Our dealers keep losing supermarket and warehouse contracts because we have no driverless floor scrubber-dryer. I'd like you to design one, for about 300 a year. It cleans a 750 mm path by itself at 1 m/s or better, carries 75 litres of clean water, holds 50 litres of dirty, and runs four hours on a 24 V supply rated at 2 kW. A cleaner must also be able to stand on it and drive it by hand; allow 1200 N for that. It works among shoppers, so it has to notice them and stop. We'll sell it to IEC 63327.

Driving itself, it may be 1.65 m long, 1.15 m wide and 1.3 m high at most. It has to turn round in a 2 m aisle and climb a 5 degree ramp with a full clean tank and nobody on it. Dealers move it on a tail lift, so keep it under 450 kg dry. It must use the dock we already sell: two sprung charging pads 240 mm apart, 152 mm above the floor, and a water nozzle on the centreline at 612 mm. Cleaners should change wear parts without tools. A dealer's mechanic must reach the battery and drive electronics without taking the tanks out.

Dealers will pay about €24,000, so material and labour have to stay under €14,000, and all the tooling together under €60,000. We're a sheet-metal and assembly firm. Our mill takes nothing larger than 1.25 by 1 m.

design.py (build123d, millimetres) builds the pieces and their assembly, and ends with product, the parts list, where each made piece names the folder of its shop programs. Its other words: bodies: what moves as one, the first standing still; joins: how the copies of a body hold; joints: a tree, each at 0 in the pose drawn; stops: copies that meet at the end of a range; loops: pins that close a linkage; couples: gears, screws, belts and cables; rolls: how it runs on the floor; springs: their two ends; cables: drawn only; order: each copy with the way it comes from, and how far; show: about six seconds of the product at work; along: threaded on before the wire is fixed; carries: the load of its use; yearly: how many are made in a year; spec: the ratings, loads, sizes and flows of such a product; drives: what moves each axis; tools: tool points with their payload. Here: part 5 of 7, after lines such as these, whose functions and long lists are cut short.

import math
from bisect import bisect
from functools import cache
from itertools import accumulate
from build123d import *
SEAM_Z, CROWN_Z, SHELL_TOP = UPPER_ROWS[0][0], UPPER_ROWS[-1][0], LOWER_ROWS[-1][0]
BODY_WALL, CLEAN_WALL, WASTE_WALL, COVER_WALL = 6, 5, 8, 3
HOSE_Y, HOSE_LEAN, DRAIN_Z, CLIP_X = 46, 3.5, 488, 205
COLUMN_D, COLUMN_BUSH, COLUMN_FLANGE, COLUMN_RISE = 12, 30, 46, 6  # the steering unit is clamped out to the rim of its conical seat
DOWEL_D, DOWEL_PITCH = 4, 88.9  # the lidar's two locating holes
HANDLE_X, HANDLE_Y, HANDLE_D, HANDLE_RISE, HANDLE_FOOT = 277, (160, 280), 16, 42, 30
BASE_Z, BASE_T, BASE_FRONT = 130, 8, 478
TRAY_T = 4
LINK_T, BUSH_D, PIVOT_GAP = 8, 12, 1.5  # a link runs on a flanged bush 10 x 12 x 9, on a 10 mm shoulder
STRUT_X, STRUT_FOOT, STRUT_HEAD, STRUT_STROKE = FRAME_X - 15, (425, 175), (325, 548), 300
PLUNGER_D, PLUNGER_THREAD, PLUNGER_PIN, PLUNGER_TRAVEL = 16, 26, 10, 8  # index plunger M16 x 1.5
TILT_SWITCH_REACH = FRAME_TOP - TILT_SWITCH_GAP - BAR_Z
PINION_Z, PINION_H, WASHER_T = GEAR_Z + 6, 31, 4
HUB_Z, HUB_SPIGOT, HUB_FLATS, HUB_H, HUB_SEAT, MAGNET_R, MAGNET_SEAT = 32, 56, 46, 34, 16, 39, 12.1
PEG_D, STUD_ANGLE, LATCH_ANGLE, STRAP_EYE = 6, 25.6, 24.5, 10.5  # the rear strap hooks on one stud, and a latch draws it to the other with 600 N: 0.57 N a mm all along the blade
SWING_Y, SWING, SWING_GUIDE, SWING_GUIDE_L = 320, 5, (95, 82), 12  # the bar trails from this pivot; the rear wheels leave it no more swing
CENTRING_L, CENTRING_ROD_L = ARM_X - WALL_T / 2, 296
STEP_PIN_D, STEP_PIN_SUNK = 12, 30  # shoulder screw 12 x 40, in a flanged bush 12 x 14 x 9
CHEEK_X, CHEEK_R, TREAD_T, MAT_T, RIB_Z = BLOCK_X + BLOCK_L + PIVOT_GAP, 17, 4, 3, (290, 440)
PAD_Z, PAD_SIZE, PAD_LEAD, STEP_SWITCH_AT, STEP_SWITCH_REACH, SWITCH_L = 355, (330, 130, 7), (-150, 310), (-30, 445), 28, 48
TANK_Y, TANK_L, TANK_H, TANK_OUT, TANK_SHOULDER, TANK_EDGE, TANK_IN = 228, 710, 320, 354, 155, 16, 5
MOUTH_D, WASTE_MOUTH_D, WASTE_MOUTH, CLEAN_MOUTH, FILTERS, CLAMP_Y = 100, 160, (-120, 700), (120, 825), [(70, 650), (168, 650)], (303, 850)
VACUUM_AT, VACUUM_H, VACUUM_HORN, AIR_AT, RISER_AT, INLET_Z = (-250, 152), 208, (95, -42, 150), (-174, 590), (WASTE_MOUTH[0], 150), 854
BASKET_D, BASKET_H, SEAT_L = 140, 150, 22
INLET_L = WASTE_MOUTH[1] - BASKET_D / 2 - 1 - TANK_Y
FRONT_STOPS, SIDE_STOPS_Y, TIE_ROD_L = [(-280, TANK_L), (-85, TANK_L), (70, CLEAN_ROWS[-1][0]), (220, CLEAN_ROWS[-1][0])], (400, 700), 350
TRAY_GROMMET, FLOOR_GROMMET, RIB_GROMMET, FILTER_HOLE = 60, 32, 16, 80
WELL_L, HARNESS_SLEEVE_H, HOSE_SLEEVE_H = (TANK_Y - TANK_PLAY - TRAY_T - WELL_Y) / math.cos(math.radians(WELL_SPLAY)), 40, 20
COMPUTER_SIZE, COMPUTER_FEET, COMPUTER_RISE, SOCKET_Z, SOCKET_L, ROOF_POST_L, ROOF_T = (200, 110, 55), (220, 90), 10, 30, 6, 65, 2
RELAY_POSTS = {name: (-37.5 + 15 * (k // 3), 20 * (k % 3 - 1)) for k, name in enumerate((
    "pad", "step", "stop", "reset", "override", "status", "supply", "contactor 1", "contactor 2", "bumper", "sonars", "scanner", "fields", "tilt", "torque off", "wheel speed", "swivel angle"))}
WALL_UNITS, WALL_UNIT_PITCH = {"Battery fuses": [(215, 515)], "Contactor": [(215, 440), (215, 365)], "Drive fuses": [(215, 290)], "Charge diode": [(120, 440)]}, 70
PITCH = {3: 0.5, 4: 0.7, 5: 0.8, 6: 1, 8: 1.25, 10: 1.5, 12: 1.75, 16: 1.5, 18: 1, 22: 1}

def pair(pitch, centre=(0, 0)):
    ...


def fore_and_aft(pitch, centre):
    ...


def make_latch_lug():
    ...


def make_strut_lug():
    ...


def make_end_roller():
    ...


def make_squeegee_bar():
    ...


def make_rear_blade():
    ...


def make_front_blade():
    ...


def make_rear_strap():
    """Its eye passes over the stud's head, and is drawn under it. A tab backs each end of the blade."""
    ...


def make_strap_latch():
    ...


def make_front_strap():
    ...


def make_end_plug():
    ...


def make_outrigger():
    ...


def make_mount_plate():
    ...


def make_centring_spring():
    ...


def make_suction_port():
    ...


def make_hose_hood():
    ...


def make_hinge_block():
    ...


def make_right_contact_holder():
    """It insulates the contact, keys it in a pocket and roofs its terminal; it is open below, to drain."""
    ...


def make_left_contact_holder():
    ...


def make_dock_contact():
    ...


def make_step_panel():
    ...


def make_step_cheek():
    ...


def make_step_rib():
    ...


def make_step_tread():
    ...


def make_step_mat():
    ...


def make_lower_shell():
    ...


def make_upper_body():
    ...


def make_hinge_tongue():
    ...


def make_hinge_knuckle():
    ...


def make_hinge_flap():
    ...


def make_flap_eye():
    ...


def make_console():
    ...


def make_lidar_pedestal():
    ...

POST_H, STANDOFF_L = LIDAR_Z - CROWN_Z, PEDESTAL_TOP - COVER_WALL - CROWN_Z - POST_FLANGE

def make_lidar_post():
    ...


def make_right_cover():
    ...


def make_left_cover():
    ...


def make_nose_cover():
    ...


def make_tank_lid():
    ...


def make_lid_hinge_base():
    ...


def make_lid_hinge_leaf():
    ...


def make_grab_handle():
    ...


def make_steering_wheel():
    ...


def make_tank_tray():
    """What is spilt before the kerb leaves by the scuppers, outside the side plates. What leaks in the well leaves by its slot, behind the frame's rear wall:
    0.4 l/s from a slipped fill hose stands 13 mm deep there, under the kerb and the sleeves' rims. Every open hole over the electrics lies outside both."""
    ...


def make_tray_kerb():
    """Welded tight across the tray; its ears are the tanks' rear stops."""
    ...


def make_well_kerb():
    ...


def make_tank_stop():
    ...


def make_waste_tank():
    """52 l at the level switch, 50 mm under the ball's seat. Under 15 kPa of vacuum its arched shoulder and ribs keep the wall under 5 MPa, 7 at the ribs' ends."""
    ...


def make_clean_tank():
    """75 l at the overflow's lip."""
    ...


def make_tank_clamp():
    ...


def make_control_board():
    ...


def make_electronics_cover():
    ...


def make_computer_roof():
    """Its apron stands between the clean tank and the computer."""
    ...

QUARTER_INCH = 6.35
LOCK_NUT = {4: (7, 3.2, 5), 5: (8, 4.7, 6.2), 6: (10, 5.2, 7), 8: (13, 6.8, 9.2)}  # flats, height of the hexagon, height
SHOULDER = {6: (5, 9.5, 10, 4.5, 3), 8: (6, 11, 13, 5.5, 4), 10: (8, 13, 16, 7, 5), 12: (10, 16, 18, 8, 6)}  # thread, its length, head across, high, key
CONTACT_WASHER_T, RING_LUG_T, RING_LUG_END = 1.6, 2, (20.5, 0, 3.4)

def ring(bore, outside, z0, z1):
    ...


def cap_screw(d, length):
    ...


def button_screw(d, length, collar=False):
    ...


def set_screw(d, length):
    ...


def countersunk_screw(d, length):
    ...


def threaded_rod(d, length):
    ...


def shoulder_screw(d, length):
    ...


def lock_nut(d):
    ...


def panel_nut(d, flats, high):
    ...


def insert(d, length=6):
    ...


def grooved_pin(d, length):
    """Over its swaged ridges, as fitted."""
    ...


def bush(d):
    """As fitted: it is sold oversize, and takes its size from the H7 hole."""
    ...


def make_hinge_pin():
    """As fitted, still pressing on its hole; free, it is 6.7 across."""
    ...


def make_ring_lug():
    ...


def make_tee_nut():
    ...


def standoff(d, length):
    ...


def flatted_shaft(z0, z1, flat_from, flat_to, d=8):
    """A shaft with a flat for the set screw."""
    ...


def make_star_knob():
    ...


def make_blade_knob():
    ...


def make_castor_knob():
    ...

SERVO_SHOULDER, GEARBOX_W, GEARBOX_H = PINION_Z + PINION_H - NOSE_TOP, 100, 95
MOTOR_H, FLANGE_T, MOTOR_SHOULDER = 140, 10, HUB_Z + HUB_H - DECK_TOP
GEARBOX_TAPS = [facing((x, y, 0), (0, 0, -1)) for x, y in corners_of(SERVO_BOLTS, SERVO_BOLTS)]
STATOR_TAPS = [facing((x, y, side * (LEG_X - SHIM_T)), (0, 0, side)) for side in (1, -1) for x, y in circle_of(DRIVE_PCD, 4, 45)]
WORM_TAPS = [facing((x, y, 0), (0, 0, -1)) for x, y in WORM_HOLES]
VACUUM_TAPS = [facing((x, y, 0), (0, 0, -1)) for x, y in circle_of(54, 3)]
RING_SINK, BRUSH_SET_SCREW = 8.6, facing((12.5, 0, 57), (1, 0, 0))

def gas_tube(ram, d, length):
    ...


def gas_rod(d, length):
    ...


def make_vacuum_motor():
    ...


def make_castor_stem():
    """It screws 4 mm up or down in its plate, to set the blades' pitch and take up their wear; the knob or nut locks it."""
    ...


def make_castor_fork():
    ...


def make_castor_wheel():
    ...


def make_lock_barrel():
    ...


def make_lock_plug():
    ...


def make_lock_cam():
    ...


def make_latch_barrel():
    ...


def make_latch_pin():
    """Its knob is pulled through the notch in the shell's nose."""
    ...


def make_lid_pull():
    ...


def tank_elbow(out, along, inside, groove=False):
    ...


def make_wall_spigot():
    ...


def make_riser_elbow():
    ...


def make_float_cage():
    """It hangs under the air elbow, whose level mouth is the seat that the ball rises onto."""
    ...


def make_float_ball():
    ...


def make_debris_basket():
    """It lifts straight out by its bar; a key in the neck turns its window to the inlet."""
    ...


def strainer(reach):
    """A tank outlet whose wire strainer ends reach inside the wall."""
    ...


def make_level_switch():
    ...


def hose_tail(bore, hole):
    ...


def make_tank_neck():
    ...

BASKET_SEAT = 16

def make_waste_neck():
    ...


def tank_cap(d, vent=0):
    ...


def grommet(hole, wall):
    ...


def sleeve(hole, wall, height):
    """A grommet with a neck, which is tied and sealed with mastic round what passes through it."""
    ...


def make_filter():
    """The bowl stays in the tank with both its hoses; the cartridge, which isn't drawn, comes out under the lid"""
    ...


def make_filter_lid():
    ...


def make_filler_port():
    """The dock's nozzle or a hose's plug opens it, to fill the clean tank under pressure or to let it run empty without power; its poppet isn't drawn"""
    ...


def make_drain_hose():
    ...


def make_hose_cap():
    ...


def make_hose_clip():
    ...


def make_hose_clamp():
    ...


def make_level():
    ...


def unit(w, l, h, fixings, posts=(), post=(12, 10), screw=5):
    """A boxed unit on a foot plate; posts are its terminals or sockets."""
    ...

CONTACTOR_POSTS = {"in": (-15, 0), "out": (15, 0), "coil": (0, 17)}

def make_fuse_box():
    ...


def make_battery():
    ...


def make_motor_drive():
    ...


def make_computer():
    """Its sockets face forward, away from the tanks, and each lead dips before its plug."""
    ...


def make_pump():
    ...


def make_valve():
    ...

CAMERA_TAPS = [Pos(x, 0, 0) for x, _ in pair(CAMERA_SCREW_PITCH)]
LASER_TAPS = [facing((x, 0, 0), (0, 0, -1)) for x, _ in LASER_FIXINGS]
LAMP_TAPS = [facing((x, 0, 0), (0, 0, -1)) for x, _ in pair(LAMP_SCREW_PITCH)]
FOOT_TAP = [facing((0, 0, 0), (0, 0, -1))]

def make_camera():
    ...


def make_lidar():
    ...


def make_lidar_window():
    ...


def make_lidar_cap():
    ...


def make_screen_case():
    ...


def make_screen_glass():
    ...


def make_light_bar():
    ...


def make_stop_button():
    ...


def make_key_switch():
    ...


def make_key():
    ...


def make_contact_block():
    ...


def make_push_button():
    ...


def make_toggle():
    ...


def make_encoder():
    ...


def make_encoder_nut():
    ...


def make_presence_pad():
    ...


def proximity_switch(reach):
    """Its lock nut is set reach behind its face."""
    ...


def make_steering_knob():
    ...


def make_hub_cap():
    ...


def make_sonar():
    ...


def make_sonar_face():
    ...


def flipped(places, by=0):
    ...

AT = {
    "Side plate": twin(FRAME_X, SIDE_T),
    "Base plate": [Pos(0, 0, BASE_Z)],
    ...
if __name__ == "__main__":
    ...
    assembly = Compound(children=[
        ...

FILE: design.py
        *[at * make_centring_spring() for at in AT["Centring spring"]],  # Centring spring
        *[at * threaded_rod(6, CENTRING_ROD_L) for at in AT["Centring rod"]],  # Centring rod
        *[at * lock_nut(6) for at in AT["Centring nut"]],  # Centring nut
        *[at * make_mount_plate() for at in AT["Mount plate"]],  # Mount plate
        *[at * make_squeegee_bar() for at in AT["Squeegee bar"]],  # Squeegee bar
        *[at * make_rear_blade() for at in AT["Rear blade"]],  # Rear blade
        *[at * make_front_blade() for at in AT["Front blade"]],  # Front blade
        *[at * make_rear_strap() for at in AT["Rear strap"]],  # Rear strap
        *[at * make_strap_latch() for at in AT["Strap latch"]],  # Strap latch
        *[at * shoulder_screw(PEG_D, 6) for at in AT["Strap stud"]],  # Strap stud
        *[at * grooved_pin(PEG_D, 10) for at in AT["Blade peg"]],  # Blade peg
        *[at * make_front_strap() for at in AT["Front strap"]],  # Front strap
        *[at * make_blade_knob() for at in AT["Blade knob"]],  # Blade knob
        *[at * make_end_plug() for at in AT["End plug"]],  # End plug
        *[at * make_outrigger() for at in AT["Outrigger"]],  # Outrigger
        *[at * button_screw(6, 16) for at in AT["Outrigger screw"]],  # Outrigger screw
        *[at * make_end_roller() for at in AT["End roller"]],  # End roller
        *[at * ring(10.2, 24, 0, PIVOT_GAP) for at in AT["Roller washer"]],  # Roller washer
        *[at * shoulder_screw(10, 30) for at in AT["End roller pin"]],  # End roller pin
        *[at * make_castor_stem() for at in AT["Castor stem"]],  # Castor stem
        *[at * make_castor_fork() for at in AT["Castor fork"]],  # Castor fork
        *[at * make_castor_wheel() for at in AT["Castor wheel"]],  # Castor wheel
        *[at * make_castor_knob() for at in AT["Castor knob"]],  # Castor knob
        *[at * lock_nut(8) for at in AT["Castor nut"]],  # Castor nut
        *[at * make_star_knob() for at in AT["Star knob"]],  # Star knob
        *[at * make_level() for at in AT["Bubble level"]],  # Bubble level
        *[at * make_suction_port() for at in AT["Suction port"]],  # Suction port
        *[at * cap_screw(5, 16) for at in AT["Port screw"]],  # Port screw
        *[at * make_wall_spigot() for at in AT["Wall spigot"]],  # Wall spigot
        *[at * make_riser_elbow() for at in AT["Riser elbow"]],  # Riser elbow
        *[at * make_hose_hood() for at in AT["Hose hood"]],  # Hose hood
        *[at * cap_screw(5, 16) for at in AT["Hood screw"]],  # Hood screw
        *[at * lock_nut(5) for at in AT["Hood nut"]],  # Hood nut
        *[at * make_hinge_block() for at in AT["Hinge block"]],  # Hinge block
        *[at * cap_screw(12, 20) for at in AT["Block screw"]],  # Block screw
        *[at * make_step_panel() for at in AT["Step panel"]],  # Step panel
        *[at * make_step_cheek() for at in AT["Step cheek"]],  # Step cheek
        *[at * make_step_rib() for at in AT["Step rib"]],  # Step rib
        *[at * make_step_tread() for at in AT["Step tread"]],  # Step tread
        *[at * make_step_mat() for at in AT["Step mat"]],  # Step mat
        *[at * make_presence_pad() for at in AT["Presence pad"]],  # Presence pad
        *[at * shoulder_screw(12, 40) for at in AT["Step pivot"]],  # Step pivot
        *[at * bush(STEP_PIN_D) for at in AT["Step bush"]],  # Step bush
        *[at * cap_screw(6, 30) for at in AT["Step stop"]],  # Step stop
        *[at * proximity_switch(STEP_SWITCH_REACH) for at in AT["Step switch"]],  # Step switch
        *[at * make_sonar() for at in AT["Sonar"]],  # Sonar
        *[at * make_sonar_face() for at in AT["Sonar face"]],  # Sonar face
        *[at * grommet(RIB_GROMMET, TREAD_T) for at in AT["Rib grommet"]],  # Rib grommet
        *[at * grommet(FLOOR_GROMMET, BASE_T) for at in AT["Floor grommet"]],  # Floor grommet
        *[at * make_right_contact_holder() for at in AT["Right contact holder"]],  # Right contact holder
        *[at * make_left_contact_holder() for at in AT["Left contact holder"]],  # Left contact holder
        *[at * cap_screw(5, 16) for at in AT["Holder screw"]],  # Holder screw
        *[at * make_dock_contact() for at in AT["Dock contact"]],  # Dock contact
        *[at * countersunk_screw(6, 25) for at in AT["Contact screw"]],  # Contact screw
        *[at * panel_nut(6, *LOCK_NUT[6][:2]) for at in AT["Contact nut"]],  # Contact nut
        *[at * ring(6.4, 18, 0, CONTACT_WASHER_T) for at in AT["Contact washer"]],  # Contact washer
        *[at * make_ring_lug() for at in AT["Ring lug"]],  # Ring lug
        *[at * lock_nut(6) for at in AT["Contact lock nut"]],  # Contact lock nut
        *[at * gas_rod(8, 145) for at in AT["Gas spring rod"]],  # Gas spring rod
        *[at * gas_tube(8, 18, 162) for at in AT["Gas spring tube"]],  # Gas spring tube
        *[at * shoulder_screw(8, 10) for at in AT["Spring foot pin"]],  # Spring foot pin
        *[at * shoulder_screw(8, 20) for at in AT["Spring head pin"]],  # Spring head pin
        *[at * ring(8.2, 12, 0, 10) for at in AT["Spring sleeve"]],  # Spring sleeve
        *[at * make_battery() for at in AT["Battery"]],  # Battery
        *[at * cap_screw(8, 12) for at in AT["Battery screw"]],  # Battery screw
        *[at * make_fuse_box() for at in AT["Battery fuses"]],  # Battery fuses
        *[at * unit(52, 52, 50, pair(WALL_UNIT_PITCH), CONTACTOR_POSTS.values(), (10, 10)) for at in AT["Contactor"]],  # Contactor
        *[at * make_fuse_box() for at in AT["Drive fuses"]],  # Drive fuses
        *[at * unit(54, 30, 26, pair(WALL_UNIT_PITCH), pair(30), (10, 10)) for at in AT["Charge diode"]],  # Charge diode
        *[at * cap_screw(5, 10) for at in AT["Wall unit screw"]],  # Wall unit screw
        *[at * make_motor_drive() for at in AT["Motor drive"]],  # Motor drive
        *[at * unit(96, 60, 26, fore_and_aft(76, (0, 0)), RELAY_POSTS.values(), (10, 6)) for at in AT["Safety relay"]],  # Safety relay
        *[at * unit(60, 60, 22, fore_and_aft(76, (0, 0)), pair(30), (10, 6)) for at in AT["Converter"]],  # Converter
        *[at * cap_screw(5, 10) for at in AT["Shelf unit screw"]],  # Shelf unit screw
        *[at * standoff(3, 10) for at in AT["Standoff"]],  # Standoff
        *[at * make_control_board() for at in AT["Control board"]],  # Control board
        *[at * button_screw(3, 6) for at in AT["Board screw"]],  # Board screw
        *[at * make_electronics_cover() for at in AT["Electronics cover"]],  # Electronics cover
        *[at * button_screw(5, 8) for at in AT["Box screw"]],  # Box screw
        *[at * make_pump() for at in AT["Pump"]],  # Pump
        *[at * make_valve() for at in AT["Water valve"]],  # Water valve
        *[at * cap_screw(5, 12) for at in AT["Pump screw"]],  # Pump screw
        *[at * make_lower_shell() for at in AT["Lower shell"]],  # Lower shell
        *[at * button_screw(5, 16, True) for at in AT["Shell screw"]],  # Shell screw
        *[at * make_hinge_tongue() for at in AT["Hinge tongue"]],  # Hinge tongue
        *[at * make_hinge_knuckle() for at in AT["Hinge knuckle"]],  # Hinge knuckle
        *[at * button_screw(6, 16) for at in AT["Tongue screw"]],  # Tongue screw
        *[at * make_hinge_flap() for at in AT["Hinge flap"]],  # Hinge flap
        *[at * make_flap_eye() for at in AT["Flap eye"]],  # Flap eye
        *[at * make_hinge_pin() for at in AT["Hinge pin"]],  # Hinge pin
        *[at * button_screw(6, 12) for at in AT["Flap bolt"]],  # Flap bolt
        *[at * make_tee_nut() for at in AT["Tee nut"]],  # Tee nut
        *[at * make_upper_body() for at in AT["Upper body"]],  # Upper body
        *[at * insert(4) for at in AT["Skin insert"]],  # Skin insert
        *[at * insert(5) for at in AT["Floor insert"]],  # Floor insert
        *[at * make_console() for at in AT["Console"]],  # Console
        *[at * make_right_cover() for at in AT["Right cover"]],  # Right cover
        *[at * make_left_cover() for at in AT["Left cover"]],  # Left cover
        *[at * make_nose_cover() for at in AT["Nose cover"]],  # Nose cover
        *[at * button_screw(4, 10, True) for at in AT["Cover screw"]],  # Cover screw
        *[at * make_camera() for at in AT["Camera"]],  # Camera
        *[at * button_screw(3, 8) for at in AT["Camera screw"]],  # Camera screw
        *[at * make_lidar_post() for at in AT["Lidar post"]],  # Lidar post
        *[at * cap_screw(4, 14) for at in AT["Post screw"]],  # Post screw
        *[at * grooved_pin(DOWEL_D, 12) for at in AT["Lidar dowel"]],  # Lidar dowel
        *[at * make_lidar() for at in AT["Lidar"]],  # Lidar
        *[at * make_lidar_window() for at in AT["Lidar window"]],  # Lidar window
        *[at * make_lidar_cap() for at in AT["Lidar cap"]],  # Lidar cap
        *[at * cap_screw(QUARTER_INCH, 12.7) for at in AT["Lidar screw"]],  # Lidar screw
        *[at * make_lidar_pedestal() for at in AT["Lidar pedestal"]],  # Lidar pedestal
        *[at * standoff(4, STANDOFF_L) for at in AT["Pedestal standoff"]],  # Pedestal standoff
        *[at * button_screw(4, 10) for at in AT["Pedestal screw"]],  # Pedestal screw
        *[at * make_screen_case() for at in AT["Screen"]],  # Screen
        *[at * make_screen_glass() for at in AT["Screen glass"]],  # Screen glass
        *[at * make_light_bar() for at in AT["Light bar"]],  # Light bar
        *[at * make_stop_button() for at in AT["Stop button"]],  # Stop button
        *[at * make_contact_block() for at in AT["Stop contacts"]],  # Stop contacts
        *[at * make_key_switch() for at in AT["Key switch"]],  # Key switch
        *[at * make_key() for at in AT["Key"]],  # Key
        *[at * make_contact_block() for at in AT["Key contacts"]],  # Key contacts
        *[at * make_push_button() for at in AT["Push button"]],  # Push button
        *[at * make_toggle() for at in AT["Direction switch"]],  # Direction switch
        *[at * panel_nut(12, 14, 3) for at in AT["Switch nut"]],  # Switch nut
        *[at * make_encoder() for at in AT["Steering encoder"]],  # Steering encoder
        *[at * flatted_shaft(-34.5, 24, 7, 21, COLUMN_D - 0.02) for at in AT["Encoder shaft"]],  # Encoder shaft
        *[at * make_encoder_nut() for at in AT["Encoder nut"]],  # Encoder nut
        *[at * make_steering_wheel() for at in AT["Steering wheel"]],  # Steering wheel
        *[at * set_screw(4, 8) for at in AT["Steering screw"]],  # Steering screw
        *[at * make_steering_knob() for at in AT["Steering knob"]],  # Steering knob
        *[at * make_hub_cap() for at in AT["Hub cap"]],  # Hub cap
        *[at * make_grab_handle() for at in AT["Grab handle"]],  # Grab handle
        *[at * insert(6, 12) for at in AT["Handle insert"]],  # Handle insert
        *[at * ring(6.4, HANDLE_FOOT, 0, 1.5) for at in AT["Handle washer"]],  # Handle washer
        *[at * cap_screw(6, 20) for at in AT["Handle screw"]],  # Handle screw
        *[at * make_filler_port() for at in AT["Filler port"]],  # Filler port
        *[at * panel_nut(30, 36, 7) for at in AT["Filler nut"]],  # Filler nut
        *[at * make_drain_hose() for at in AT["Drain hose"]],  # Drain hose
        *[at * make_hose_cap() for at in AT["Hose cap"]],  # Hose cap
        *[at * make_hose_clip() for at in AT["Hose clip"]],  # Hose clip
        *[at * make_hose_clamp() for at in AT["Hose clamp"]],  # Hose clamp
        *[at * make_tank_lid() for at in AT["Tank lid"]],  # Tank lid
        *[at * make_lid_hinge_base() for at in AT["Lid hinge base"]],  # Lid hinge base
        *[at * make_lid_hinge_leaf() for at in AT["Lid hinge leaf"]],  # Lid hinge leaf
        *[at * cap_screw(4, 10) for at in AT["Hinge base screw"]],  # Hinge base screw
        *[at * cap_screw(4, 12) for at in AT["Leaf screw"]],  # Leaf screw
        *[at * lock_nut(4) for at in AT["Leaf nut"]],  # Leaf nut
        *[at * cap_screw(6, 120) for at in AT["Lid pin"]],  # Lid pin
        *[at * lock_nut(6) for at in AT["Lid pin nut"]],  # Lid pin nut
        *[at * make_lid_pull() for at in AT["Lid pull"]],  # Lid pull
        *[at * make_lock_barrel() for at in AT["Lock barrel"]],  # Lock barrel
        *[at * panel_nut(19, 22, 3) for at in AT["Lock nut"]],  # Lock nut
        *[at * make_lock_plug() for at in AT["Lock plug"]],  # Lock plug
        *[at * make_lock_cam() for at in AT["Lock cam"]],  # Lock cam
        *[at * button_screw(4, 8) for at in AT["Cam screw"]],  # Cam screw
        *[at * make_tank_tray() for at in AT["Tank tray"]],  # Tank tray
        *[at * make_tray_kerb() for at in AT["Tray kerb"]],  # Tray kerb
        *[at * make_well_kerb() for at in AT["Well kerb"]],  # Well kerb
        *[at * make_tank_stop() for at in AT["Tank stop"]],  # Tank stop
        *[at * make_strut_lug() for at in AT["Strut lug"]],  # Strut lug
        *[at * shoulder_screw(8, 10) for at in AT["Strut head pin"]],  # Strut head pin
        *[at * make_latch_lug() for at in AT["Latch lug"]],  # Latch lug
        *[at * make_latch_barrel() for at in AT["Latch barrel"]],  # Latch barrel
        *[at * make_latch_pin() for at in AT["Latch pin"]],  # Latch pin
        *[at * button_screw(5, 10, True) for at in AT["Tray screw"]],  # Tray screw
        *[at * cap_screw(8, 20) for at in AT["Lanyard bolt"]],  # Lanyard bolt
        *[at * lock_nut(8) for at in AT["Lanyard nut"]],  # Lanyard nut
        *[at * grommet(TRAY_GROMMET, TRAY_T) for at in AT["Tray grommet"]],  # Tray grommet

        *[at * grommet(FLOOR_GROMMET, TRAY_T) for at in AT["Hose grommet"]],  # Hose grommet
        *[at * sleeve(TRAY_GROMMET, TRAY_T, HARNESS_SLEEVE_H) for at in AT["Harness sleeve"]],  # Harness sleeve
        *[at * sleeve(FLOOR_GROMMET, TRAY_T, HOSE_SLEEVE_H) for at in AT["Hose sleeve"]],  # Hose sleeve
        *[at * make_waste_tank() for at in AT["Waste tank"]],  # Waste tank
        *[at * make_clean_tank() for at in AT["Clean tank"]],  # Clean tank
        *[at * make_tank_clamp() for at in AT["Tank clamp"]],  # Tank clamp
        *[at * threaded_rod(6, TIE_ROD_L) for at in AT["Tie rod"]],  # Tie rod
        *[at * lock_nut(6) for at in AT["Tie rod nut"]],  # Tie rod nut
        *[at * make_vacuum_motor() for at in AT["Vacuum motor"]],  # Vacuum motor
        *[at * button_screw(5, 12) for at in AT["Vacuum screw"]],  # Vacuum screw
        *[at * standoff(4, COMPUTER_RISE) for at in AT["Computer foot"]],  # Computer foot
        *[at * make_computer() for at in AT["Computer"]],  # Computer
        *[at * standoff(4, ROOF_POST_L) for at in AT["Roof post"]],  # Roof post
        *[at * make_computer_roof() for at in AT["Computer roof"]],  # Computer roof
        *[at * cap_screw(4, 8) for at in AT["Computer screw"]],  # Computer screw
        *[at * tank_elbow(32, 50, SEAT_L, True) for at in AT["Air elbow"]],  # Air elbow
        *[at * make_float_cage() for at in AT["Float cage"]],  # Float cage
        *[at * make_float_ball() for at in AT["Float ball"]],  # Float ball
        *[at * tank_elbow(TANK_Y - RISER_AT[1], 50, INLET_L) for at in AT["Inlet elbow"]],  # Inlet elbow
        *[at * make_debris_basket() for at in AT["Debris basket"]],  # Debris basket
        *[at * tank_elbow(SEAM_Z - DRAIN_Z, 46, WASTE_WALL) for at in AT["Drain elbow"]],  # Drain elbow
        *[at * strainer(70) for at in AT["Strainer"]],  # Strainer
        *[at * strainer(500) for at in AT["Waste strainer"]],  # Waste strainer
        *[at * make_level_switch() for at in AT["Level switch"]],  # Level switch
        *[at * hose_tail(19, 25) for at in AT["Fill fitting"]],  # Fill fitting
        *[at * hose_tail(19, 25) for at in AT["Overflow fitting"]],  # Overflow fitting
        *[at * hose_tail(8, 22) for at in AT["Return fitting"]],  # Return fitting
        *[at * make_tank_neck() for at in AT["Tank neck"]],  # Tank neck
        *[at * make_waste_neck() for at in AT["Waste neck"]],  # Waste neck
        *[at * tank_cap(WASTE_MOUTH_D) for at in AT["Waste cap"]],  # Waste cap
        *[at * tank_cap(MOUTH_D, 3) for at in AT["Clean cap"]],  # Clean cap
        *[at * make_filter() for at in AT["Fine filter"]],  # Fine filter
        *[at * make_filter() for at in AT["Coarse filter"]],  # Coarse filter
        *[at * make_filter_lid() for at in AT["Filter lid"]],  # Filter lid
    ])


# ---------------------------------------------------------------- the product

STEEL, STRONG_STEEL, STAINLESS, ALLOY, SHEET_ALLOY, BRASS = "mild steel S235", "structural steel S355", "stainless steel 304", "aluminium 6061-T6", "aluminium 5052-H32", "brass C360"
BLACK, WHITE, GREY, YELLOW, RED = "#1e1f1e plastic", "#ececee plastic", "grey plastic", "#e3b52a plastic", "red plastic"
BLACK_PAINT, RUBBER, ZINC = "#232422 paint", "black rubber", "zinc steel"
HIGH_TENSILE = ("12.9, zinc-flake coated", "alloy steel 12.9", ZINC)
SLEWING_RING = "sealed crossed roller ring RU148X, 90 x 210 x 25, 12 counterbored holes in each ring, static 76.8 kN"
SERVO = "servo gear motor 24 V 400 W, right-angle gearbox 40:1, brake, absolute safety encoder"
WHEEL_DRIVE = "hub gear motor 24 V 700 W, 30:1, with brake and its release screw, safety encoder and grooved wet-grip wheel 250 x 80"
ACTUATOR = "electric linear actuator 24 V, 1500 N, 12 mm/s, stroke 90, with position feedback"
BRUSH_MOTOR = "permanent-magnet gear motor 24 V 250 W, 11:1, 270 rpm"
SIDE_MOTOR = "worm gear motor 24 V 30 W, 100 rpm, 10 mm shaft"
DISC = "disc brush 254, magnetic hub"
CASTOR = "stainless swivel castor 40, M8 stem with hexagon socket"
GAS_SPRING = "gas strut 8/18, 285 long, stroke 100, 550 N, eye ends"
BODY_STRUT = f"gas strut 10/22, 680 long, stroke {STRUT_STROKE}, 400 N, damped, eye ends"
LIDAR_UNIT = "16-line 3D lidar 12 V 8 W, 103 x 72"
TOUCHSCREEN = "10 inch touchscreen 12 V 8 W"
STOP_UNIT = "red mushroom emergency stop 40, M22 barrel, 2 NC"
KEY_UNIT = "key switch with red key, M22 barrel, 1 NO"
ENCODER = "steering sensor for trucks, 5 V, two channels, 12 mm shaft in two ball bearings, 1000 N and 30 N m across it, M30 bush"
CAM_LOCK = "cam lock 19 x 12"
PLUNGER = "index plunger M16x1.5, pin 10, travel 8, no rest position"
SAFETY_SENSOR = "inductive safety sensor 24 V, M18 x 1, 8 mm range, with lock nut"
SONAR_UNIT = "ultrasonic sensor 5 V, M22 barrel"
SHUT_OFF = "ball float shut-off 38"


def made(folder, material, finish, **more):
    return {"folder": folder, "material": material, "finish": finish, **more}


def bought(name, material, finish, grams, threads=(), **more):
    return {"bought": name, "material": material, "finish": finish, "grams": grams, **({"threads": threads} if threads else {}), **more}


def xyz(vector):
    return [round(v, 4) + 0.0 for v in vector]


def way_of(place, local=(0, 0, 1)):
    return xyz((place * Pos(*local)).position - place.position)


def male(d, start, end, pitch=None):
    return [{"male": True, "d": d, "pitch": pitch or PITCH[d], "from": [0, 0, start], "to": [0, 0, end]}]


def female(d, places, depth, pitch=None):
    return [{"male": False, "d": d, "pitch": pitch or PITCH[d], "from": xyz(p.position), "to": xyz((p * Pos(0, 0, -depth)).position)} for p in places]


def flanged(d, length):
    return bought(f"flanged button screw ISO 7380-2 M{d}x{length}", "stainless steel 304", "stainless steel", round(d * d * (length + 1.6 * d) / 170, 1), male(d, 0, -length))


def shouldered(d, length, grade="stainless A2", material=STAINLESS, finish="stainless steel"):
    thread, reach = SHOULDER[d][:2]
    return bought(f"shoulder screw {d} x {length}, M{thread}, ISO 7379, {grade}", material, finish, round(d * d * (length + 2.3 * d) / 162, 1), male(thread, 0, -reach))


def bushed(d):
    return bought(f"flanged composite bush {d} x {d + 2} x 9, flange {d + 8}", "bronze strip with sintered bronze and PTFE lining", "bronze", round(d / 3, 1))


def spacer(length):
    return bought(f"male-female hexagon standoff M4 x {length} + 8", "brass", "brass", round(0.36 * length), male(4, 0, -8) + female(4, [Pos(0, 0, length)], 9))


def rustless(name):
    return {"bought": name, "material": STAINLESS, "finish": "stainless steel"}


# Every screw in a tapped steel or aluminium hole goes in with medium threadlocker
PIECES = {
    "Side plate": made("side_plate", STEEL, BLACK_PAINT),
    "Base plate": made("base_plate", STEEL, BLACK_PAINT),
    "Ear rib": made("ear_rib", STEEL, BLACK_PAINT),
    "Rear wall": made("rear_wall", STEEL, BLACK_PAINT),
    "Bulkhead": made("bulkhead", STEEL, BLACK_PAINT),
    "Nose plate": made("nose_plate", STEEL, BLACK_PAINT),
    "Middle bar": made("middle_bar", STEEL, BLACK_PAINT),
    "Front bar": made("front_bar", STEEL, BLACK_PAINT),
    "Latch hook": made("latch_hook", STEEL, BLACK_PAINT),
    "Tilt switch": bought(SAFETY_SENSOR, "brass", "nickel", 60, male(18, 0, -TILT_SWITCH_REACH)),
    "Actuator lug": made("actuator_lug", STEEL, BLACK_PAINT),
    "Crown lug": made("crown_lug", STEEL, BLACK_PAINT),
    "Slotted lug": made("slotted_lug", STEEL, BLACK_PAINT),
    "Arm lug": made("arm_lug", STEEL, BLACK_PAINT),
    "Spring lug": made("spring_lug", STEEL, BLACK_PAINT),
    "Flap holder": made("flap_holder", STEEL, BLACK_PAINT),
    "Splash flap": made("splash_flap", "rubber", RUBBER),
    "Flap screw": flanged(5, 10),
    "Prop rod": made("prop_rod", STEEL, ZINC),
    "Prop pivot": shouldered(10, 10),
    "Prop bush": bushed(10),
    "Prop rest": {"bought": "ISO4762 M8x12"},
    "Lanyard eye": bought("swaged eye M8 for 3 mm wire rope", "stainless steel 316", "stainless steel", 9),
    "Lanyard screw": {"bought": "ISO4762 M8x12"},
    "Strut rod": bought(BODY_STRUT, "steel C35", "chrome", 220),
    "Strut tube": bought(BODY_STRUT, "mild steel S235", BLACK_PAINT, 300),
    "Strut sleeve": bought("spacer sleeve 8.2 x 12 x 10", "pa6", BLACK, 1),
    "Strut foot pin": shouldered(8, 20, *HIGH_TENSILE),
    "Stub axle": made("stub_axle", STEEL, BLACK_PAINT),
    "Bearing inner ring": {"bought": "BEARING 6205"},
    "Bearing outer ring": {"bought": "BEARING 6205"},
    "Bearing spacer": made("bearing_spacer", STEEL, ZINC),
    "Wheel rim": made("wheel_rim", ALLOY, "aluminium"),
    "Tyre": made("tyre", "rubber NR", "#77787a rubber"),
    "Axle washer": bought("large washer ISO7093 M10, 30 x 2.5", "zinc steel", ZINC, 12),
    "Axle screw": {"bought": "ISO4762 M10x20"},
    "Swivel outer ring": bought(SLEWING_RING, "bearing steel", "ground steel", 3050),
    "Swivel inner ring": bought(SLEWING_RING, "bearing steel", "ground steel", 1850),
    "Outer ring screw": {"bought": "ISO4762 M8x30"},
    "Inner ring screw": {"bought": "ISO4762 M8x55"},
    "Swivel gear": made("swivel_gear", "steel C45", "blackened steel"),
    "Swivel gearbox": bought(SERVO, "aluminium and steel", "aluminium", 3600, female(8, GEARBOX_TAPS, 18)),
    "Swivel servo": bought(SERVO, "aluminium and steel", BLACK_PAINT, 2100),
    "Swivel shaft": bought(SERVO, "steel C45", "ground steel", 400, female(8, flipped([Pos()], SERVO_SHOULDER - PINION_H + 1), 18)),
    "Gearbox screw": {"bought": "ISO4762 M8x30"},
    "Pinion": made("pinion", "steel C45", "blackened steel"),
    "Pinion washer": bought("hardened shaft end washer 8.4 x 25 x 4", "steel C45", ZINC, 13),
    "Pinion screw": {"bought": "ISO4762 M8x20"},
    "Gear guard": made("gear_guard", STEEL, BLACK_PAINT),
    "Guard post": made("guard_post", STEEL, BLACK_PAINT),
    "Guard floor": made("guard_floor", STEEL, ZINC),
    "Guard screw": {"bought": "ISO7380 M5x10"},
    "Gear disc": made("gear_disc", STEEL, ZINC),
    "Fork crown": made("fork_crown", STEEL, BLACK_PAINT),
    "Crown grommet": bought("open grommet for a hole 70 x 12", "rubber EPDM", RUBBER, 12),
    "Fork leg": made("fork_leg", STEEL, BLACK_PAINT),
    "Wheel drive stator": bought(WHEEL_DRIVE, "aluminium and steel", BLACK_PAINT, 12500, female(10, STATOR_TAPS, 18)),
    "Wheel drive hub": bought(WHEEL_DRIVE, "cast iron", "dark grey paint", 8200),
    "Drive tyre": bought(WHEEL_DRIVE, "polyurethane", "#77787a rubber", 1200),
    "Stator shim": made("stator_shim", STAINLESS, "stainless steel"),
    "Stator screw": {"bought": "ISO4762 M10x25"},
    "Laser bracket": made("laser_bracket", STEEL, BLACK_PAINT),
    "Bracket screw": {"bought": "ISO4762 M6x12"},
    "Bracket grommet": bought("open grommet for a hole 32 x 3", "rubber EPDM", RUBBER, 3),
    "Laser scanner": bought("safety laser scanner 24 V 4 W, type 3, PL d, 275 deg, 3 m protective field, 32 switched field sets, two OSSD outputs and Ethernet", "aluminium and polycarbonate", BLACK, 670, female(4, LASER_TAPS, 8)),
    "Scanner screw": {"bought": "ISO7380 M4x8"},
    "Headlight": bought("LED work lamp 24 V 5 W", "aluminium", BLACK_PAINT, 110, female(4, LAMP_TAPS, 8)),
    "Headlight screw": {"bought": "ISO7380 M4x8"},
    "Lift link": made("lift_link", STEEL, ZINC),
    "Link pivot": shouldered(10, 10),
    "Tower pivot": shouldered(10, 10),
    "Link bush": bushed(10),
    "Actuator case": bought(ACTUATOR, "aluminium and zinc", "aluminium", 720),
    "Actuator rod": bought(ACTUATOR, "stainless steel", "chrome", 230),
    "Rod bush": bought(ACTUATOR, "acetal", BLACK, 0.5),
    "Actuator pin": shouldered(6, 30),
    "Actuator nut": {"bought": "ISO7040 M5"},
    "Deck plate": made("deck_plate", STEEL, BLACK_PAINT),
    "Deck tower": made("deck_tower", STEEL, BLACK_PAINT),
    "Shroud post": made("shroud_post", STEEL, BLACK_PAINT),
    "Guide post": made("guide_post", STEEL, BLACK_PAINT),
    "Bumper band": made("bumper_band", STEEL, BLACK_PAINT),
    "Bumper tube": bought("air-pressure safety edge 40 x 19, 1230 long", "rubber EPDM", RUBBER, 520),
    "Bumper sonar": bought("ultrasonic transducer M18 x 1, IP67, 2 m, flat beam 35 x 10 deg", "pbt", GREY, 14, male(18, 0, -12)),
    "Splash skirt": made("splash_skirt", "rubber", RUBBER),
    "Skirt strap": made("skirt_strap", STAINLESS, "stainless steel"),
    "Skirt latch": bought("weld-on over-centre band latch with adjustable loop, 1000 N", STAINLESS, "stainless steel", 28),
    "Skirt stud": shouldered(PEG_D, 5),
    "Skirt peg": bought("grooved pin ISO 8740 6 x 10, stainless", STAINLESS, "stainless steel", 2),
    "Guide roller": made("guide_roller", "acetal (POM)", BLACK),
    "Guide roller pin": shouldered(10, 30),
    "Brush motor": bought(BRUSH_MOTOR, "aluminium and steel", BLACK_PAINT, 4300),
    "Brush shaft": bought(BRUSH_MOTOR, "steel C45", "ground steel", 200, female(8, flipped([Pos()], MOTOR_SHOULDER - HUB_H + 12.5), 18)),
    "Motor screw": rustless("ISO4762 M6x16"),
    "Brush hub": made("brush_hub", ALLOY, "aluminium"),
    "Hub washer": bought("hardened shaft end washer 8.4 x 25 x 4", "steel C45", ZINC, 13),
    "Hub screw": rustless("ISO4762 M8x20"),
    "Hub magnet": {"bought": "MAGNET 12x3"},
    "Disc block": bought(DISC, "polypropylene with a steel ring", BLACK, 650),
    "Disc bristles": bought(DISC, "nylon", "#d8d8d0 plastic", 300),
    "Side arm": made("side_arm", STEEL, BLACK_PAINT),
    "Side arm bush": bushed(10),
    "Side arm pivot": shouldered(10, 10),
    "Side arm stop": shouldered(10, 20),
    "Side spring anchor": shouldered(10, 12),
    "Side spring": bought("stainless extension spring DIN 2097, 2 x 16, free length 98, 1.5 N/mm, hook ends", STAINLESS, "stainless steel", 40),
    "Side brush motor": bought(SIDE_MOTOR, "zinc and steel", BLACK_PAINT, 520, female(4, WORM_TAPS, 9)),
    "Side brush shaft": bought(SIDE_MOTOR, "steel C45", "ground steel", 35),
    "Side motor screw": rustless("ISO7380 M4x16"),
    "Side brush": bought("side brush 230, 10 mm bore", "nylon", BLACK, 220, female(4, [BRUSH_SET_SCREW], 8)),
    "Side brush screw": rustless("ISO4026 M4x8"),
    "Manifold": bought("water manifold, 1 in, 3 out", "acetal", BLACK, 70),
    "Bumper switch": bought("air-wave switch 24 V, 1 NC", "pa6", GREY, 60),
    "Sonar box": bought("sealed safety evaluation unit for ultrasonic transducers, 24 V 4 W, PL d, switched ranges, two OSSD outputs", "pa6", BLACK, 150),
    "Deck unit screw": rustless("ISO4762 M5x10"),
    "Nozzle": bought("hose nozzle M10, 8 mm tail", "brass", "brass", 14, male(10, 0, -8)),
    "Right shroud": made("right_shroud", "ABS", BLACK),
    "Left shroud": made("left_shroud", "ABS", BLACK),
    "Shroud grommet": bought("open grommet for a hole 14 x 3", "rubber EPDM", RUBBER, 1),
    "Shroud screw": flanged(6, 12),
    "Squeegee arm": made("squeegee_arm", STEEL, BLACK_PAINT),
    "Arm pivot": shouldered(10, 10),
    "Arm bush": bushed(10),
    "Carrier plate": made("carrier_plate", STEEL, BLACK_PAINT),
    "Swing bush": bushed(10),
    "Swing pivot": shouldered(10, 10),
    "Swing guide": shouldered(10, SWING_GUIDE_L),
    "Thrust washer": bought("plain thrust washer 10 x 24 x 1.5", "acetal", BLACK, 1),
    "Centring lug": made("centring_lug", STEEL, BLACK_PAINT),
    "Centring spring": made("centring_spring", STAINLESS, "stainless steel"),
    "Centring rod": rustless(f"ROD M6x{CENTRING_ROD_L}"),
    "Centring nut": rustless("ISO7040 M6"),
    "Mount plate": made("mount_plate", STEEL, BLACK_PAINT),
    "Squeegee bar": made("squeegee_bar", "aluminium 6063-T6", "#3a3d42 paint"),
    "Rear blade": made("rear_blade", "rubber NR", "#a3222a rubber"),
    "Front blade": made("front_blade", "rubber NR", "#a3222a rubber"),
    "Rear strap": made("rear_strap", STAINLESS, "stainless steel"),
    "Strap latch": bought("weld-on over-centre band latch with adjustable loop, 1000 N", STAINLESS, "stainless steel", 28),
    "Strap stud": shouldered(PEG_D, 6),
    "Blade peg": bought("grooved pin ISO 8740 6 x 10, stainless", STAINLESS, "stainless steel", 2),
    "Front strap": made("front_strap", STAINLESS, "stainless steel"),
    "Blade knob": bought("star knob 20, M5x12 stud", "pa6", YELLOW, 7, male(5, 0, -12)),
    "End plug": made("end_plug", "rubber", RUBBER),
    "Outrigger": made("outrigger", STEEL, BLACK_PAINT),
    "Outrigger screw": rustless("ISO7380 M6x16"),
    "End roller": made("end_roller", "acetal (POM)", YELLOW),
    "Roller washer": bought("plain thrust washer 10 x 24 x 1.5", "acetal", BLACK, 1),
    "End roller pin": shouldered(10, 30),
    "Castor stem": bought(CASTOR, STAINLESS, "stainless steel", 19, male(8, 20, -4)),
    "Castor fork": bought(CASTOR, "stainless steel 304", "stainless steel", 45),
    "Castor wheel": bought(CASTOR, "polyurethane", "#77787a rubber", 25),
    "Castor knob": bought("star nut 32, M8 through thread", "pa6", BLACK, 12, female(8, FOOT_TAP, 14)),
    "Castor nut": rustless("ISO7040 M8"),
    "Star knob": bought("star knob 48, M8x16 stud", "pa6", YELLOW, 32, male(8, 0, -16)),
    "Bubble level": bought("round bubble level 24", "acrylic", "#b9d9a8 plastic", 4),
    "Suction port": made("suction_port", "PA12", BLACK),
    "Port screw": rustless("ISO4762 M5x16"),
    "Wall spigot": bought("straight bulkhead hose tail 38, M42 male", "polypropylene", BLACK, 30, male(42, 0, -20, 2)),
    "Riser elbow": bought("hose elbow 38, M42 female", "polypropylene", BLACK, 50, female(42, FOOT_TAP, 16, 2)),
    "Hose hood": made("hose_hood", STEEL, "#2b2e35 paint"),
    "Hood screw": rustless("ISO4762 M5x16"),
    "Hood nut": rustless("ISO7040 M5"),
    "Hinge block": made("hinge_block", STEEL, "#2b2e35 paint"),
    "Block screw": {"bought": "ISO4762 M12x20", "finish": ZINC},
    "Step panel": made("step_panel", STEEL, BLACK_PAINT),
    "Step cheek": made("step_cheek", STEEL, BLACK_PAINT),
    "Step rib": made("step_rib", STEEL, BLACK_PAINT),
    "Step tread": made("step_tread", STEEL, BLACK_PAINT),
    "Step mat": made("step_mat", "rubber", RUBBER),
    "Presence pad": bought("safety mat switch 330 x 130 x 7, four-wire, IP67", "polyurethane", RUBBER, 380),
    "Step pivot": shouldered(12, 40, *HIGH_TENSILE),
    "Step bush": bushed(STEP_PIN_D),
    "Step stop": {"bought": "ISO4762 M6x30"},
    "Step switch": bought(SAFETY_SENSOR, "brass", "nickel", 60, male(18, 0, -STEP_SWITCH_REACH)),
    "Sonar": bought(SONAR_UNIT, "pbt", BLACK, 15, male(22, 0, -12)),
    "Sonar face": bought(SONAR_UNIT, "aluminium", "aluminium", 3),
    "Rib grommet": bought("open grommet for a hole 16 x 4", "rubber EPDM", RUBBER, 1),
    "Floor grommet": bought("open grommet for a hole 32 x 8", "rubber EPDM", RUBBER, 4),
    "Right contact holder": made("right_contact_holder", "PA12", BLACK),
    "Left contact holder": made("left_contact_holder", "PA12", BLACK),
    "Holder screw": rustless("ISO4762 M5x16"),
    "Dock contact": made("dock_contact", BRASS, "brass"),
    "Contact screw": {"bought": "ISO10642 M6x25", "material": BRASS, "finish": "nickel"},
    "Contact nut": {"bought": "ISO4032 M6", "material": BRASS, "finish": "brass"},
    "Contact washer": bought("large washer ISO7093 M6, 18 x 1.6, brass", BRASS, "brass", 3),
    "Ring lug": bought("bare ring terminal 10 mm2, M6", "copper, tinned", "tin", 3.6),
    "Contact lock nut": rustless("ISO7040 M6"),
    "Gas spring rod": bought(GAS_SPRING, "steel C35", "chrome", 76),
    "Gas spring tube": bought(GAS_SPRING, "mild steel S235", BLACK_PAINT, 108),
    "Spring foot pin": shouldered(8, 10, *HIGH_TENSILE),
    "Spring head pin": shouldered(8, 20, *HIGH_TENSILE),
    "Spring sleeve": bought("spacer sleeve 8.2 x 12 x 10", "pa6", BLACK, 1),
    "Battery": bought("LiFePO4 battery 24 V 240 Ah, 240 A, with protection board, thermistors, remote on-off, booted posts and two handles", "steel case", "#26496e paint", 60000),
    "Battery screw": {"bought": "ISO4762 M8x12"},
    "Battery fuses": bought("sealed fuse box with booted posts and negative post: 200 A, 60 A, 10 A, 3 A", "pa6", BLACK, 220),
    "Contactor": bought("sealed contactor 250 A, 24 V coil, with mirror contact and booted posts", "pa6", BLACK, 430),
    "Drive fuses": bought("sealed fuse box with booted posts and negative post: 3 x 80 A, 20 A", "pa6", BLACK, 220),
    "Charge diode": bought("ideal diode module 24 V 60 A", "aluminium", "aluminium", 110),
    "Wall unit screw": {"bought": "ISO4762 M5x10"},
    "Motor drive": bought("two-channel controller for brushed or brushless motors, 24 V, 2 x 40 A (80 A peak), inrush limiter, CAN, brake outputs, safe torque off, encoder loop-through", "aluminium", "aluminium", 600),
    "Safety relay": bought("configurable safety relay 24 V with speed and position monitor, eight two-channel inputs, two encoder inputs, monitored reset, three safe outputs with feedback, field-select outputs", "pa6", YELLOW, 260),
    "Converter": bought("DC-DC converter 24 V to 12 V 10 A", "aluminium", "aluminium", 260),
    "Shelf unit screw": {"bought": "ISO4762 M5x10"},
    "Standoff": bought("male-female hexagon standoff M3 x 10 + 6", "brass", "brass", 2, male(3, 0, -6) + female(3, [Pos(0, 0, 10)], 7)),
    "Control board": made("control_board", "FR4", "#1c6b3a plastic"),
    "Board screw": {"bought": "ISO7380 M3x6"},
    "Electronics cover": made("electronics_cover", SHEET_ALLOY, "aluminium"),
    "Box screw": {"bought": "ISO7380 M5x8"},
    "Pump": bought("diaphragm pump 24 V 40 W, 4 l/min", "polypropylene and steel", BLACK, 750),
    "Water valve": bought("solenoid valve 24 V 6 W, 10 mm tails, normally shut", "pa6", BLACK, 160),
    "Pump screw": {"bought": "ISO4762 M5x12"},
    "Lower shell": made("lower_shell", "HDPE", BLACK),
    "Shell screw": flanged(5, 16),
    "Hinge tongue": made("hinge_tongue", STRONG_STEEL, "#ececee paint"),
    "Hinge knuckle": made("hinge_knuckle", STEEL, "#ececee paint"),
    "Tongue screw": {"bought": "ISO7380 M6x16"},
    "Hinge flap": made("hinge_flap", STEEL, "#ececee paint"),
    "Flap eye": made("flap_eye", STEEL, "#ececee paint"),
    "Hinge pin": bought("slotted spring pin ISO 8752 6 x 80, heavy duty", "stainless spring steel", "stainless steel", 11),
    "Flap bolt": {"bought": "ISO7380 M6x12", "material": STAINLESS, "finish": "#ececee paint"},
    "Tee nut": bought("flanged press-in nut M6 x 6", "zinc steel", ZINC, 3, female(6, [Pos(0, 0, 1.2)], 7.2)),
    "Upper body": made("upper_body", "HDPE", WHITE),
    "Skin insert": {"bought": "INSERT M4x6"},
    "Floor insert": {"bought": "INSERT M5x6"},
    "Console": made("console", "ABS", WHITE),
    "Right cover": made("right_cover", "ABS", WHITE),
    "Left cover": made("left_cover", "ABS", WHITE),
    "Nose cover": made("nose_cover", "ABS", WHITE),
    "Cover screw": flanged(4, 10),
    "Camera": bought("stereo depth camera 5 V 2 W, USB", "aluminium", BLACK, 60, female(3, CAMERA_TAPS, 7)),
    "Camera screw": rustless("ISO7380 M3x8"),
    "Lidar post": made("lidar_post", ALLOY, "aluminium"),
    "Post screw": {"bought": "ISO4762 M4x14"},
    "Lidar dowel": bought("grooved pin ISO 8740 4 x 12, stainless", STAINLESS, "stainless steel", 1),
    "Lidar": bought(LIDAR_UNIT, "aluminium", "aluminium", 380, female(QUARTER_INCH, FOOT_TAP, 9, 1.27)),
    "Lidar window": bought(LIDAR_UNIT, "polycarbonate", "#15201f plastic", 330),
    "Lidar cap": bought(LIDAR_UNIT, "aluminium", "#7f8a8c paint", 120),
    "Lidar screw": bought("socket cap screw 1/4-20 UNC x 1/2", "stainless steel 304", "stainless steel", 6, male(QUARTER_INCH, 0, -12.7, 1.27)),
    "Lidar pedestal": made("lidar_pedestal", "ABS", WHITE),
    "Pedestal standoff": bought(f"male-female hexagon standoff M4 x {STANDOFF_L} + 8", "brass", "brass", 25, male(4, 0, -8) + female(4, [Pos(0, 0, STANDOFF_L)], 9)),
    "Pedestal screw": rustless("ISO7380 M4x10"),
    "Screen": bought(TOUCHSCREEN, "abs", BLACK, 520),
    "Screen glass": bought(TOUCHSCREEN, "glass", "#6f86b8 plastic", 150),
    "Light bar": bought("flexible LED light bar 24 V 6 W, 435 x 25, self-adhesive", "silicone", "#9fe3f5 plastic", 55),
    "Stop button": bought(STOP_UNIT, "pa6", RED, 30, male(22, 0, -16, 1.5)),
    "Stop contacts": bought(STOP_UNIT, "pa6", GREY, 32, female(22, FOOT_TAP, 14, 1.5)),
    "Key switch": bought(KEY_UNIT, "zinc alloy", "chrome", 34, male(22, 0, -16, 1.5)),
    "Key": bought(KEY_UNIT, "pa6", RED, 5),
    "Key contacts": bought(KEY_UNIT, "pa6", GREY, 24, female(22, FOOT_TAP, 14, 1.5)),
    "Push button": bought("panel push button 12 mm, momentary, 2 A", "stainless steel 304", "dark grey paint", 6, male(12, 0, -12, 0.75)),
    "Direction switch": bought("Hall-effect travel lever M12, proportional, sprung to neutral, two channels, with boot", "pa6", BLACK, 14, male(12, 0, -12, 0.75)),
    "Switch nut": bought("panel nut M12 x 0.75", "brass", "nickel", 1, female(12, FOOT_TAP, 3, 0.75)),
    "Steering encoder": bought(ENCODER, "aluminium", BLACK_PAINT, 190, male(COLUMN_BUSH, COLUMN_RISE - 0.5, -COVER_WALL, 1.5)),
    "Encoder shaft": bought(ENCODER, "stainless steel 304", "stainless steel", 50),
    "Encoder nut": bought("flanged panel nut M30 x 1.5", "brass", "nickel", 25, female(COLUMN_BUSH, FOOT_TAP, 5, 1.5)),
    "Steering wheel": made("steering_wheel", ALLOY, "#c9cbc8 paint"),
    "Steering screw": {"bought": "ISO4026 M4x8"},
    "Steering knob": bought("revolving handle 26, M5 stud", "aluminium", "chrome", 35, male(5, 0, -7)),
    "Hub cap": bought("domed hub cap 22, self-adhesive", "abs", BLACK, 1.5),
    "Grab handle": made("grab_handle", "PA12", WHITE),
    "Handle insert": {"bought": "INSERT M6x12"},
    "Handle washer": bought("mudguard washer 6.4 x 30 x 1.5", STAINLESS, "stainless steel", 8),
    "Handle screw": rustless("ISO4762 M6x20"),
    "Filler port": bought("self-sealing water coupling, 19 bore, panel socket M30 with hose tail", "polypropylene", BLACK, 70, male(30, 0, -20, 1.5)),
    "Filler nut": bought("panel nut M30 x 1.5, nylon", "pa6", BLACK, 4, female(30, FOOT_TAP, 7, 1.5)),
    "Drain hose": bought("ribbed drain hose 38 bore, 1000 long, with cuffs", "rubber EPDM", RUBBER, 330),
    "Hose cap": bought("drain hose stopper 38", "rubber EPDM", RUBBER, 22),
    "Hose clip": bought("push-mount hose clip 41", "pa6", BLACK, 4, flexible=True),
    "Hose clamp": bought("worm-drive hose clip 32 to 50", "stainless steel 304", "stainless steel", 18),
    "Tank lid": made("tank_lid", "ABS", WHITE),
    "Lid hinge base": made("lid_hinge_base", "PA12", WHITE),
    "Lid hinge leaf": made("lid_hinge_leaf", "PA12", WHITE),
    "Hinge base screw": {"bought": "ISO4762 M4x10"},
    "Leaf screw": {"bought": "ISO4762 M4x12"},
    "Leaf nut": {"bought": "ISO10511 M4"},
    "Lid pin": rustless("ISO4762 M6x120"),
    "Lid pin nut": rustless("ISO7040 M6"),
    "Lid pull": bought("recessed pull 116 x 56, self-adhesive", "abs", BLACK, 24),
    "Lock barrel": bought(CAM_LOCK, "zinc alloy", "chrome", 18, male(19, 0, -12, 1)),
    "Lock nut": bought("panel nut M19 x 1", "zinc steel", ZINC, 4, female(19, FOOT_TAP, 3, 1)),
    "Lock plug": bought(CAM_LOCK, "zinc alloy", "chrome", 14, female(4, flipped([Pos()], -16.9), 10)),
    "Lock cam": bought("flat lock cam 43, square drive", "zinc steel", ZINC, 13),
    "Cam screw": {"bought": "ISO7380 M4x8"},
    "Tank tray": made("tank_tray", STEEL, BLACK_PAINT),
    "Tray kerb": made("tray_kerb", STEEL, BLACK_PAINT),
    "Well kerb": made("well_kerb", STEEL, BLACK_PAINT),
    "Tank stop": made("tank_stop", STEEL, BLACK_PAINT),
    "Strut lug": made("strut_lug", STEEL, BLACK_PAINT),
    "Strut head pin": shouldered(8, 10, *HIGH_TENSILE),
    "Latch lug": made("latch_lug", STEEL, BLACK_PAINT),
    "Latch barrel": bought(PLUNGER, "zinc steel", ZINC, 38, male(PLUNGER_D, -1, -PLUNGER_THREAD)),
    "Latch pin": bought(PLUNGER, "steel pin, blackened, with a pa6 knob", BLACK, 38),
    "Tray screw": flanged(5, 10),
    "Lanyard bolt": {"bought": "ISO4762 M8x20"},
    "Lanyard nut": {"bought": "ISO7040 M8"},
    "Tray grommet": bought("open grommet for a hole 60 x 4", "rubber EPDM", RUBBER, 6),
    "Hose grommet": bought("open grommet for a hole 32 x 4", "rubber EPDM", RUBBER, 3),
    "Harness sleeve": bought(f"sleeved grommet for a hole 60 x 4, {HARNESS_SLEEVE_H} high", "rubber EPDM", RUBBER, 24),
    "Hose sleeve": bought(f"sleeved grommet for a hole 32 x 4, {HOSE_SLEEVE_H} high", "rubber EPDM", RUBBER, 8),
    "Waste tank": made("waste_tank", "HDPE", "#8d9094 plastic"),
    "Clean tank": made("clean_tank", "HDPE", "#d9dcd8 plastic"),
    "Tank clamp": made("tank_clamp", STEEL, ZINC),
    "Tie rod": {"bought": f"ROD M6x{TIE_ROD_L}"},
    "Tie rod nut": {"bought": "ISO7040 M6"},
    "Vacuum motor": bought("two-stage tangential-bypass vacuum motor 130, 24 V 500 W, 15 kPa, with its cooling fan and thermal cut-out", "aluminium and steel", "aluminium", 2600, female(5, VACUUM_TAPS, 10)),
    "Vacuum screw": {"bought": "ISO7380 M5x12"},
    "Computer foot": spacer(COMPUTER_RISE),
    "Computer": bought("fanless navigation computer 12 V 45 W with inertial unit and radio", "aluminium", "dark grey paint", 1700),
    "Roof post": spacer(ROOF_POST_L),
    "Computer roof": made("computer_roof", SHEET_ALLOY, "aluminium"),
    "Computer screw": {"bought": "ISO4762 M4x8"},
    "Air elbow": bought("spin-weld tank elbow 38 with ball seat", "HDPE", BLACK, 35),
    "Float cage": bought(SHUT_OFF, "polypropylene", BLACK, 50),
    "Float ball": bought(SHUT_OFF, "polypropylene", WHITE, 12),
    "Inlet elbow": bought("spin-weld tank elbow 38 with 400 mm tube", "HDPE", BLACK, 165),
    "Debris basket": bought("lift-out strainer basket 140 x 150, 2 l", "polypropylene", BLACK, 140),
    "Drain elbow": bought("spin-weld tank elbow 38, short", "HDPE", BLACK, 35),
    "Strainer": bought("spin-weld tank outlet with stainless wire strainer, 10 mm tail", "HDPE", BLACK, 30),
    "Waste strainer": bought("spin-weld tank outlet with stainless wire strainer on a 500 mm lance, 10 mm tail", "HDPE", BLACK, 90),
    "Level switch": bought("spin-weld float switch 24 V", "HDPE", WHITE, 25),
    "Fill fitting": bought("spin-weld hose tail, 19 bore", "HDPE", BLACK, 10),
    "Overflow fitting": bought("spin-weld hose tail, 19 bore", "HDPE", BLACK, 10),
    "Return fitting": bought("spin-weld hose tail, 8 bore", "HDPE", BLACK, 7),
    "Tank neck": bought("spin-weld tank neck 100", "HDPE", BLACK, 42, male(100, 20, 6, 4)),
    "Waste neck": bought("spin-weld tank neck 160 with basket seat", "HDPE", BLACK, 120, male(WASTE_MOUTH_D, BASKET_SEAT, 6, 4)),
    "Waste cap": bought("tank cap 160 with seal", "polypropylene", BLACK, 130, female(WASTE_MOUTH_D, flipped([Pos()], 6), 14, 4)),
    "Clean cap": bought("vented tank cap 100", "polypropylene", "#2a62b0 plastic", 60, female(100, flipped([Pos()], 6), 14, 4)),
    "Fine filter": bought("weld-in filter bowl with two 10 mm tails and a 30 micron cartridge", "HDPE", "#2a62b0 plastic", 380, male(72, 36, 24, 2)),
    "Coarse filter": bought("weld-in filter bowl with two 10 mm tails and a 50 micron cartridge", "HDPE", "#2a62b0 plastic", 380, male(72, 36, 24, 2)),
    "Filter lid": bought("filter lid M72 with seal", "polypropylene", "#2a62b0 plastic", 30, female(72, flipped([Pos()], 24), 12, 2)),
}


def copies(*names):
    """Copies by name: "Tyre" is all of them, ("Tyre", 1) the first, ("Bush", 1, 5) those two."""
    return [f"{name}-{n}" for item in names for name, *numbers in [[item] if isinstance(item, str) else item] for n in numbers or range(1, len(AT[name]) + 1)]


def place_of(copy):
    name, number = copy.rsplit("-", 1)
    return AT[name][int(number) - 1]


X, Y, Z = [1, 0, 0], [0, 1, 0], [0, 0, 1]
SIDES = {"right": 1, "left": 2}
LID_PIECES = ["Tank lid", "Lid hinge leaf", "Leaf screw", "Leaf nut", "Lid pull", "Lock barrel", "Lock nut"]
CLEAN_FITTINGS = ["Fill fitting", "Overflow fitting", "Return fitting", "Strainer", ("Level switch", 2, 3), "Tank neck"]
BODIES = {
    "frame": copies("Base plate"),
    **{f"{side} wheel": copies(("Wheel rim", n), ("Tyre", n), ("Bearing outer ring", 2 * n - 1, 2 * n)) for side, n in SIDES.items()},
    "pinion": copies("Swivel shaft", "Pinion", "Pinion washer", "Pinion screw"),
    "head": copies("Fork crown", "Fork leg", "Swivel inner ring", "Inner ring screw", "Swivel gear", "Gear disc", "Crown grommet", "Bracket grommet", "Wheel drive stator", "Stator shim", "Stator screw", "Laser bracket", "Bracket screw", "Laser scanner", "Scanner screw",
                   "Headlight", "Headlight screw", "Link pivot", "Crown lug", ("Actuator pin", 3), ("Actuator nut", 3)),
    "drive wheel": copies("Wheel drive hub", "Drive tyre"),
    **{f"link {n}": copies(("Lift link", n), ("Link bush", n, n + 4)) for n in range(1, 5)},
    "deck actuator": copies(("Actuator case", 2)),
    "deck rod": copies(("Actuator rod", 2), ("Rod bush", 2)),
    "deck": copies("Deck plate", "Deck tower", "Tower pivot", "Shroud post", "Guide post", "Bumper band", "Bumper tube", "Splash skirt", "Skirt strap", "Skirt latch", "Skirt stud", "Skirt peg", "Guide roller pin", "Brush motor", "Motor screw",
                   "Side arm pivot", "Side spring anchor", "Side spring", ("Roller washer", 3, 4, 5, 6), "Bumper sonar", "Sonar box",
                   "Manifold", "Bumper switch", "Deck unit screw", "Nozzle", "Right shroud", "Left shroud", "Shroud grommet", "Shroud screw", ("Slotted lug", 3, 4), ("Actuator pin", 4), ("Actuator nut", 4)),
    **{f"disc {n}": copies(*((name, n) for name in ("Brush shaft", "Brush hub", "Hub washer", "Hub screw", "Disc block", "Disc bristles")), ("Hub magnet", 2 * n - 1, 2 * n)) for n in (1, 2, 3)},
    "side arm": copies("Side arm", "Side arm bush", "Side arm stop", ("Thrust washer", 5), "Side brush motor", "Side motor screw"),
    "side brush": copies("Side brush shaft", "Side brush", "Side brush screw"),
    **{f"guide roller {n}": copies(("Guide roller", n)) for n in range(1, 5)},
    "carrier": copies("Carrier plate", "Squeegee arm", "Arm bush", "Swing bush", "Centring spring", "Centring rod", "Centring nut", ("Slotted lug", 1, 2), ("Actuator pin", 2), ("Actuator nut", 2)),
    "squeegee": copies("Mount plate", "Centring lug", "Swing pivot", "Swing guide", ("Thrust washer", 1, 2, 3, 4), ("Roller washer", 1, 2), "Squeegee bar", "Rear blade", "Front blade", "Rear strap", "Strap latch", "Strap stud", "Blade peg", "Front strap", "Blade knob",
                       "End plug", "Outrigger", "Outrigger screw", "End roller pin", "Castor stem", "Castor knob", "Castor nut", "Star knob", "Bubble level", "Suction port", "Port screw"),
    "squeegee actuator": copies(("Actuator case", 1)),
    "squeegee rod": copies(("Actuator rod", 1), ("Rod bush", 1)),
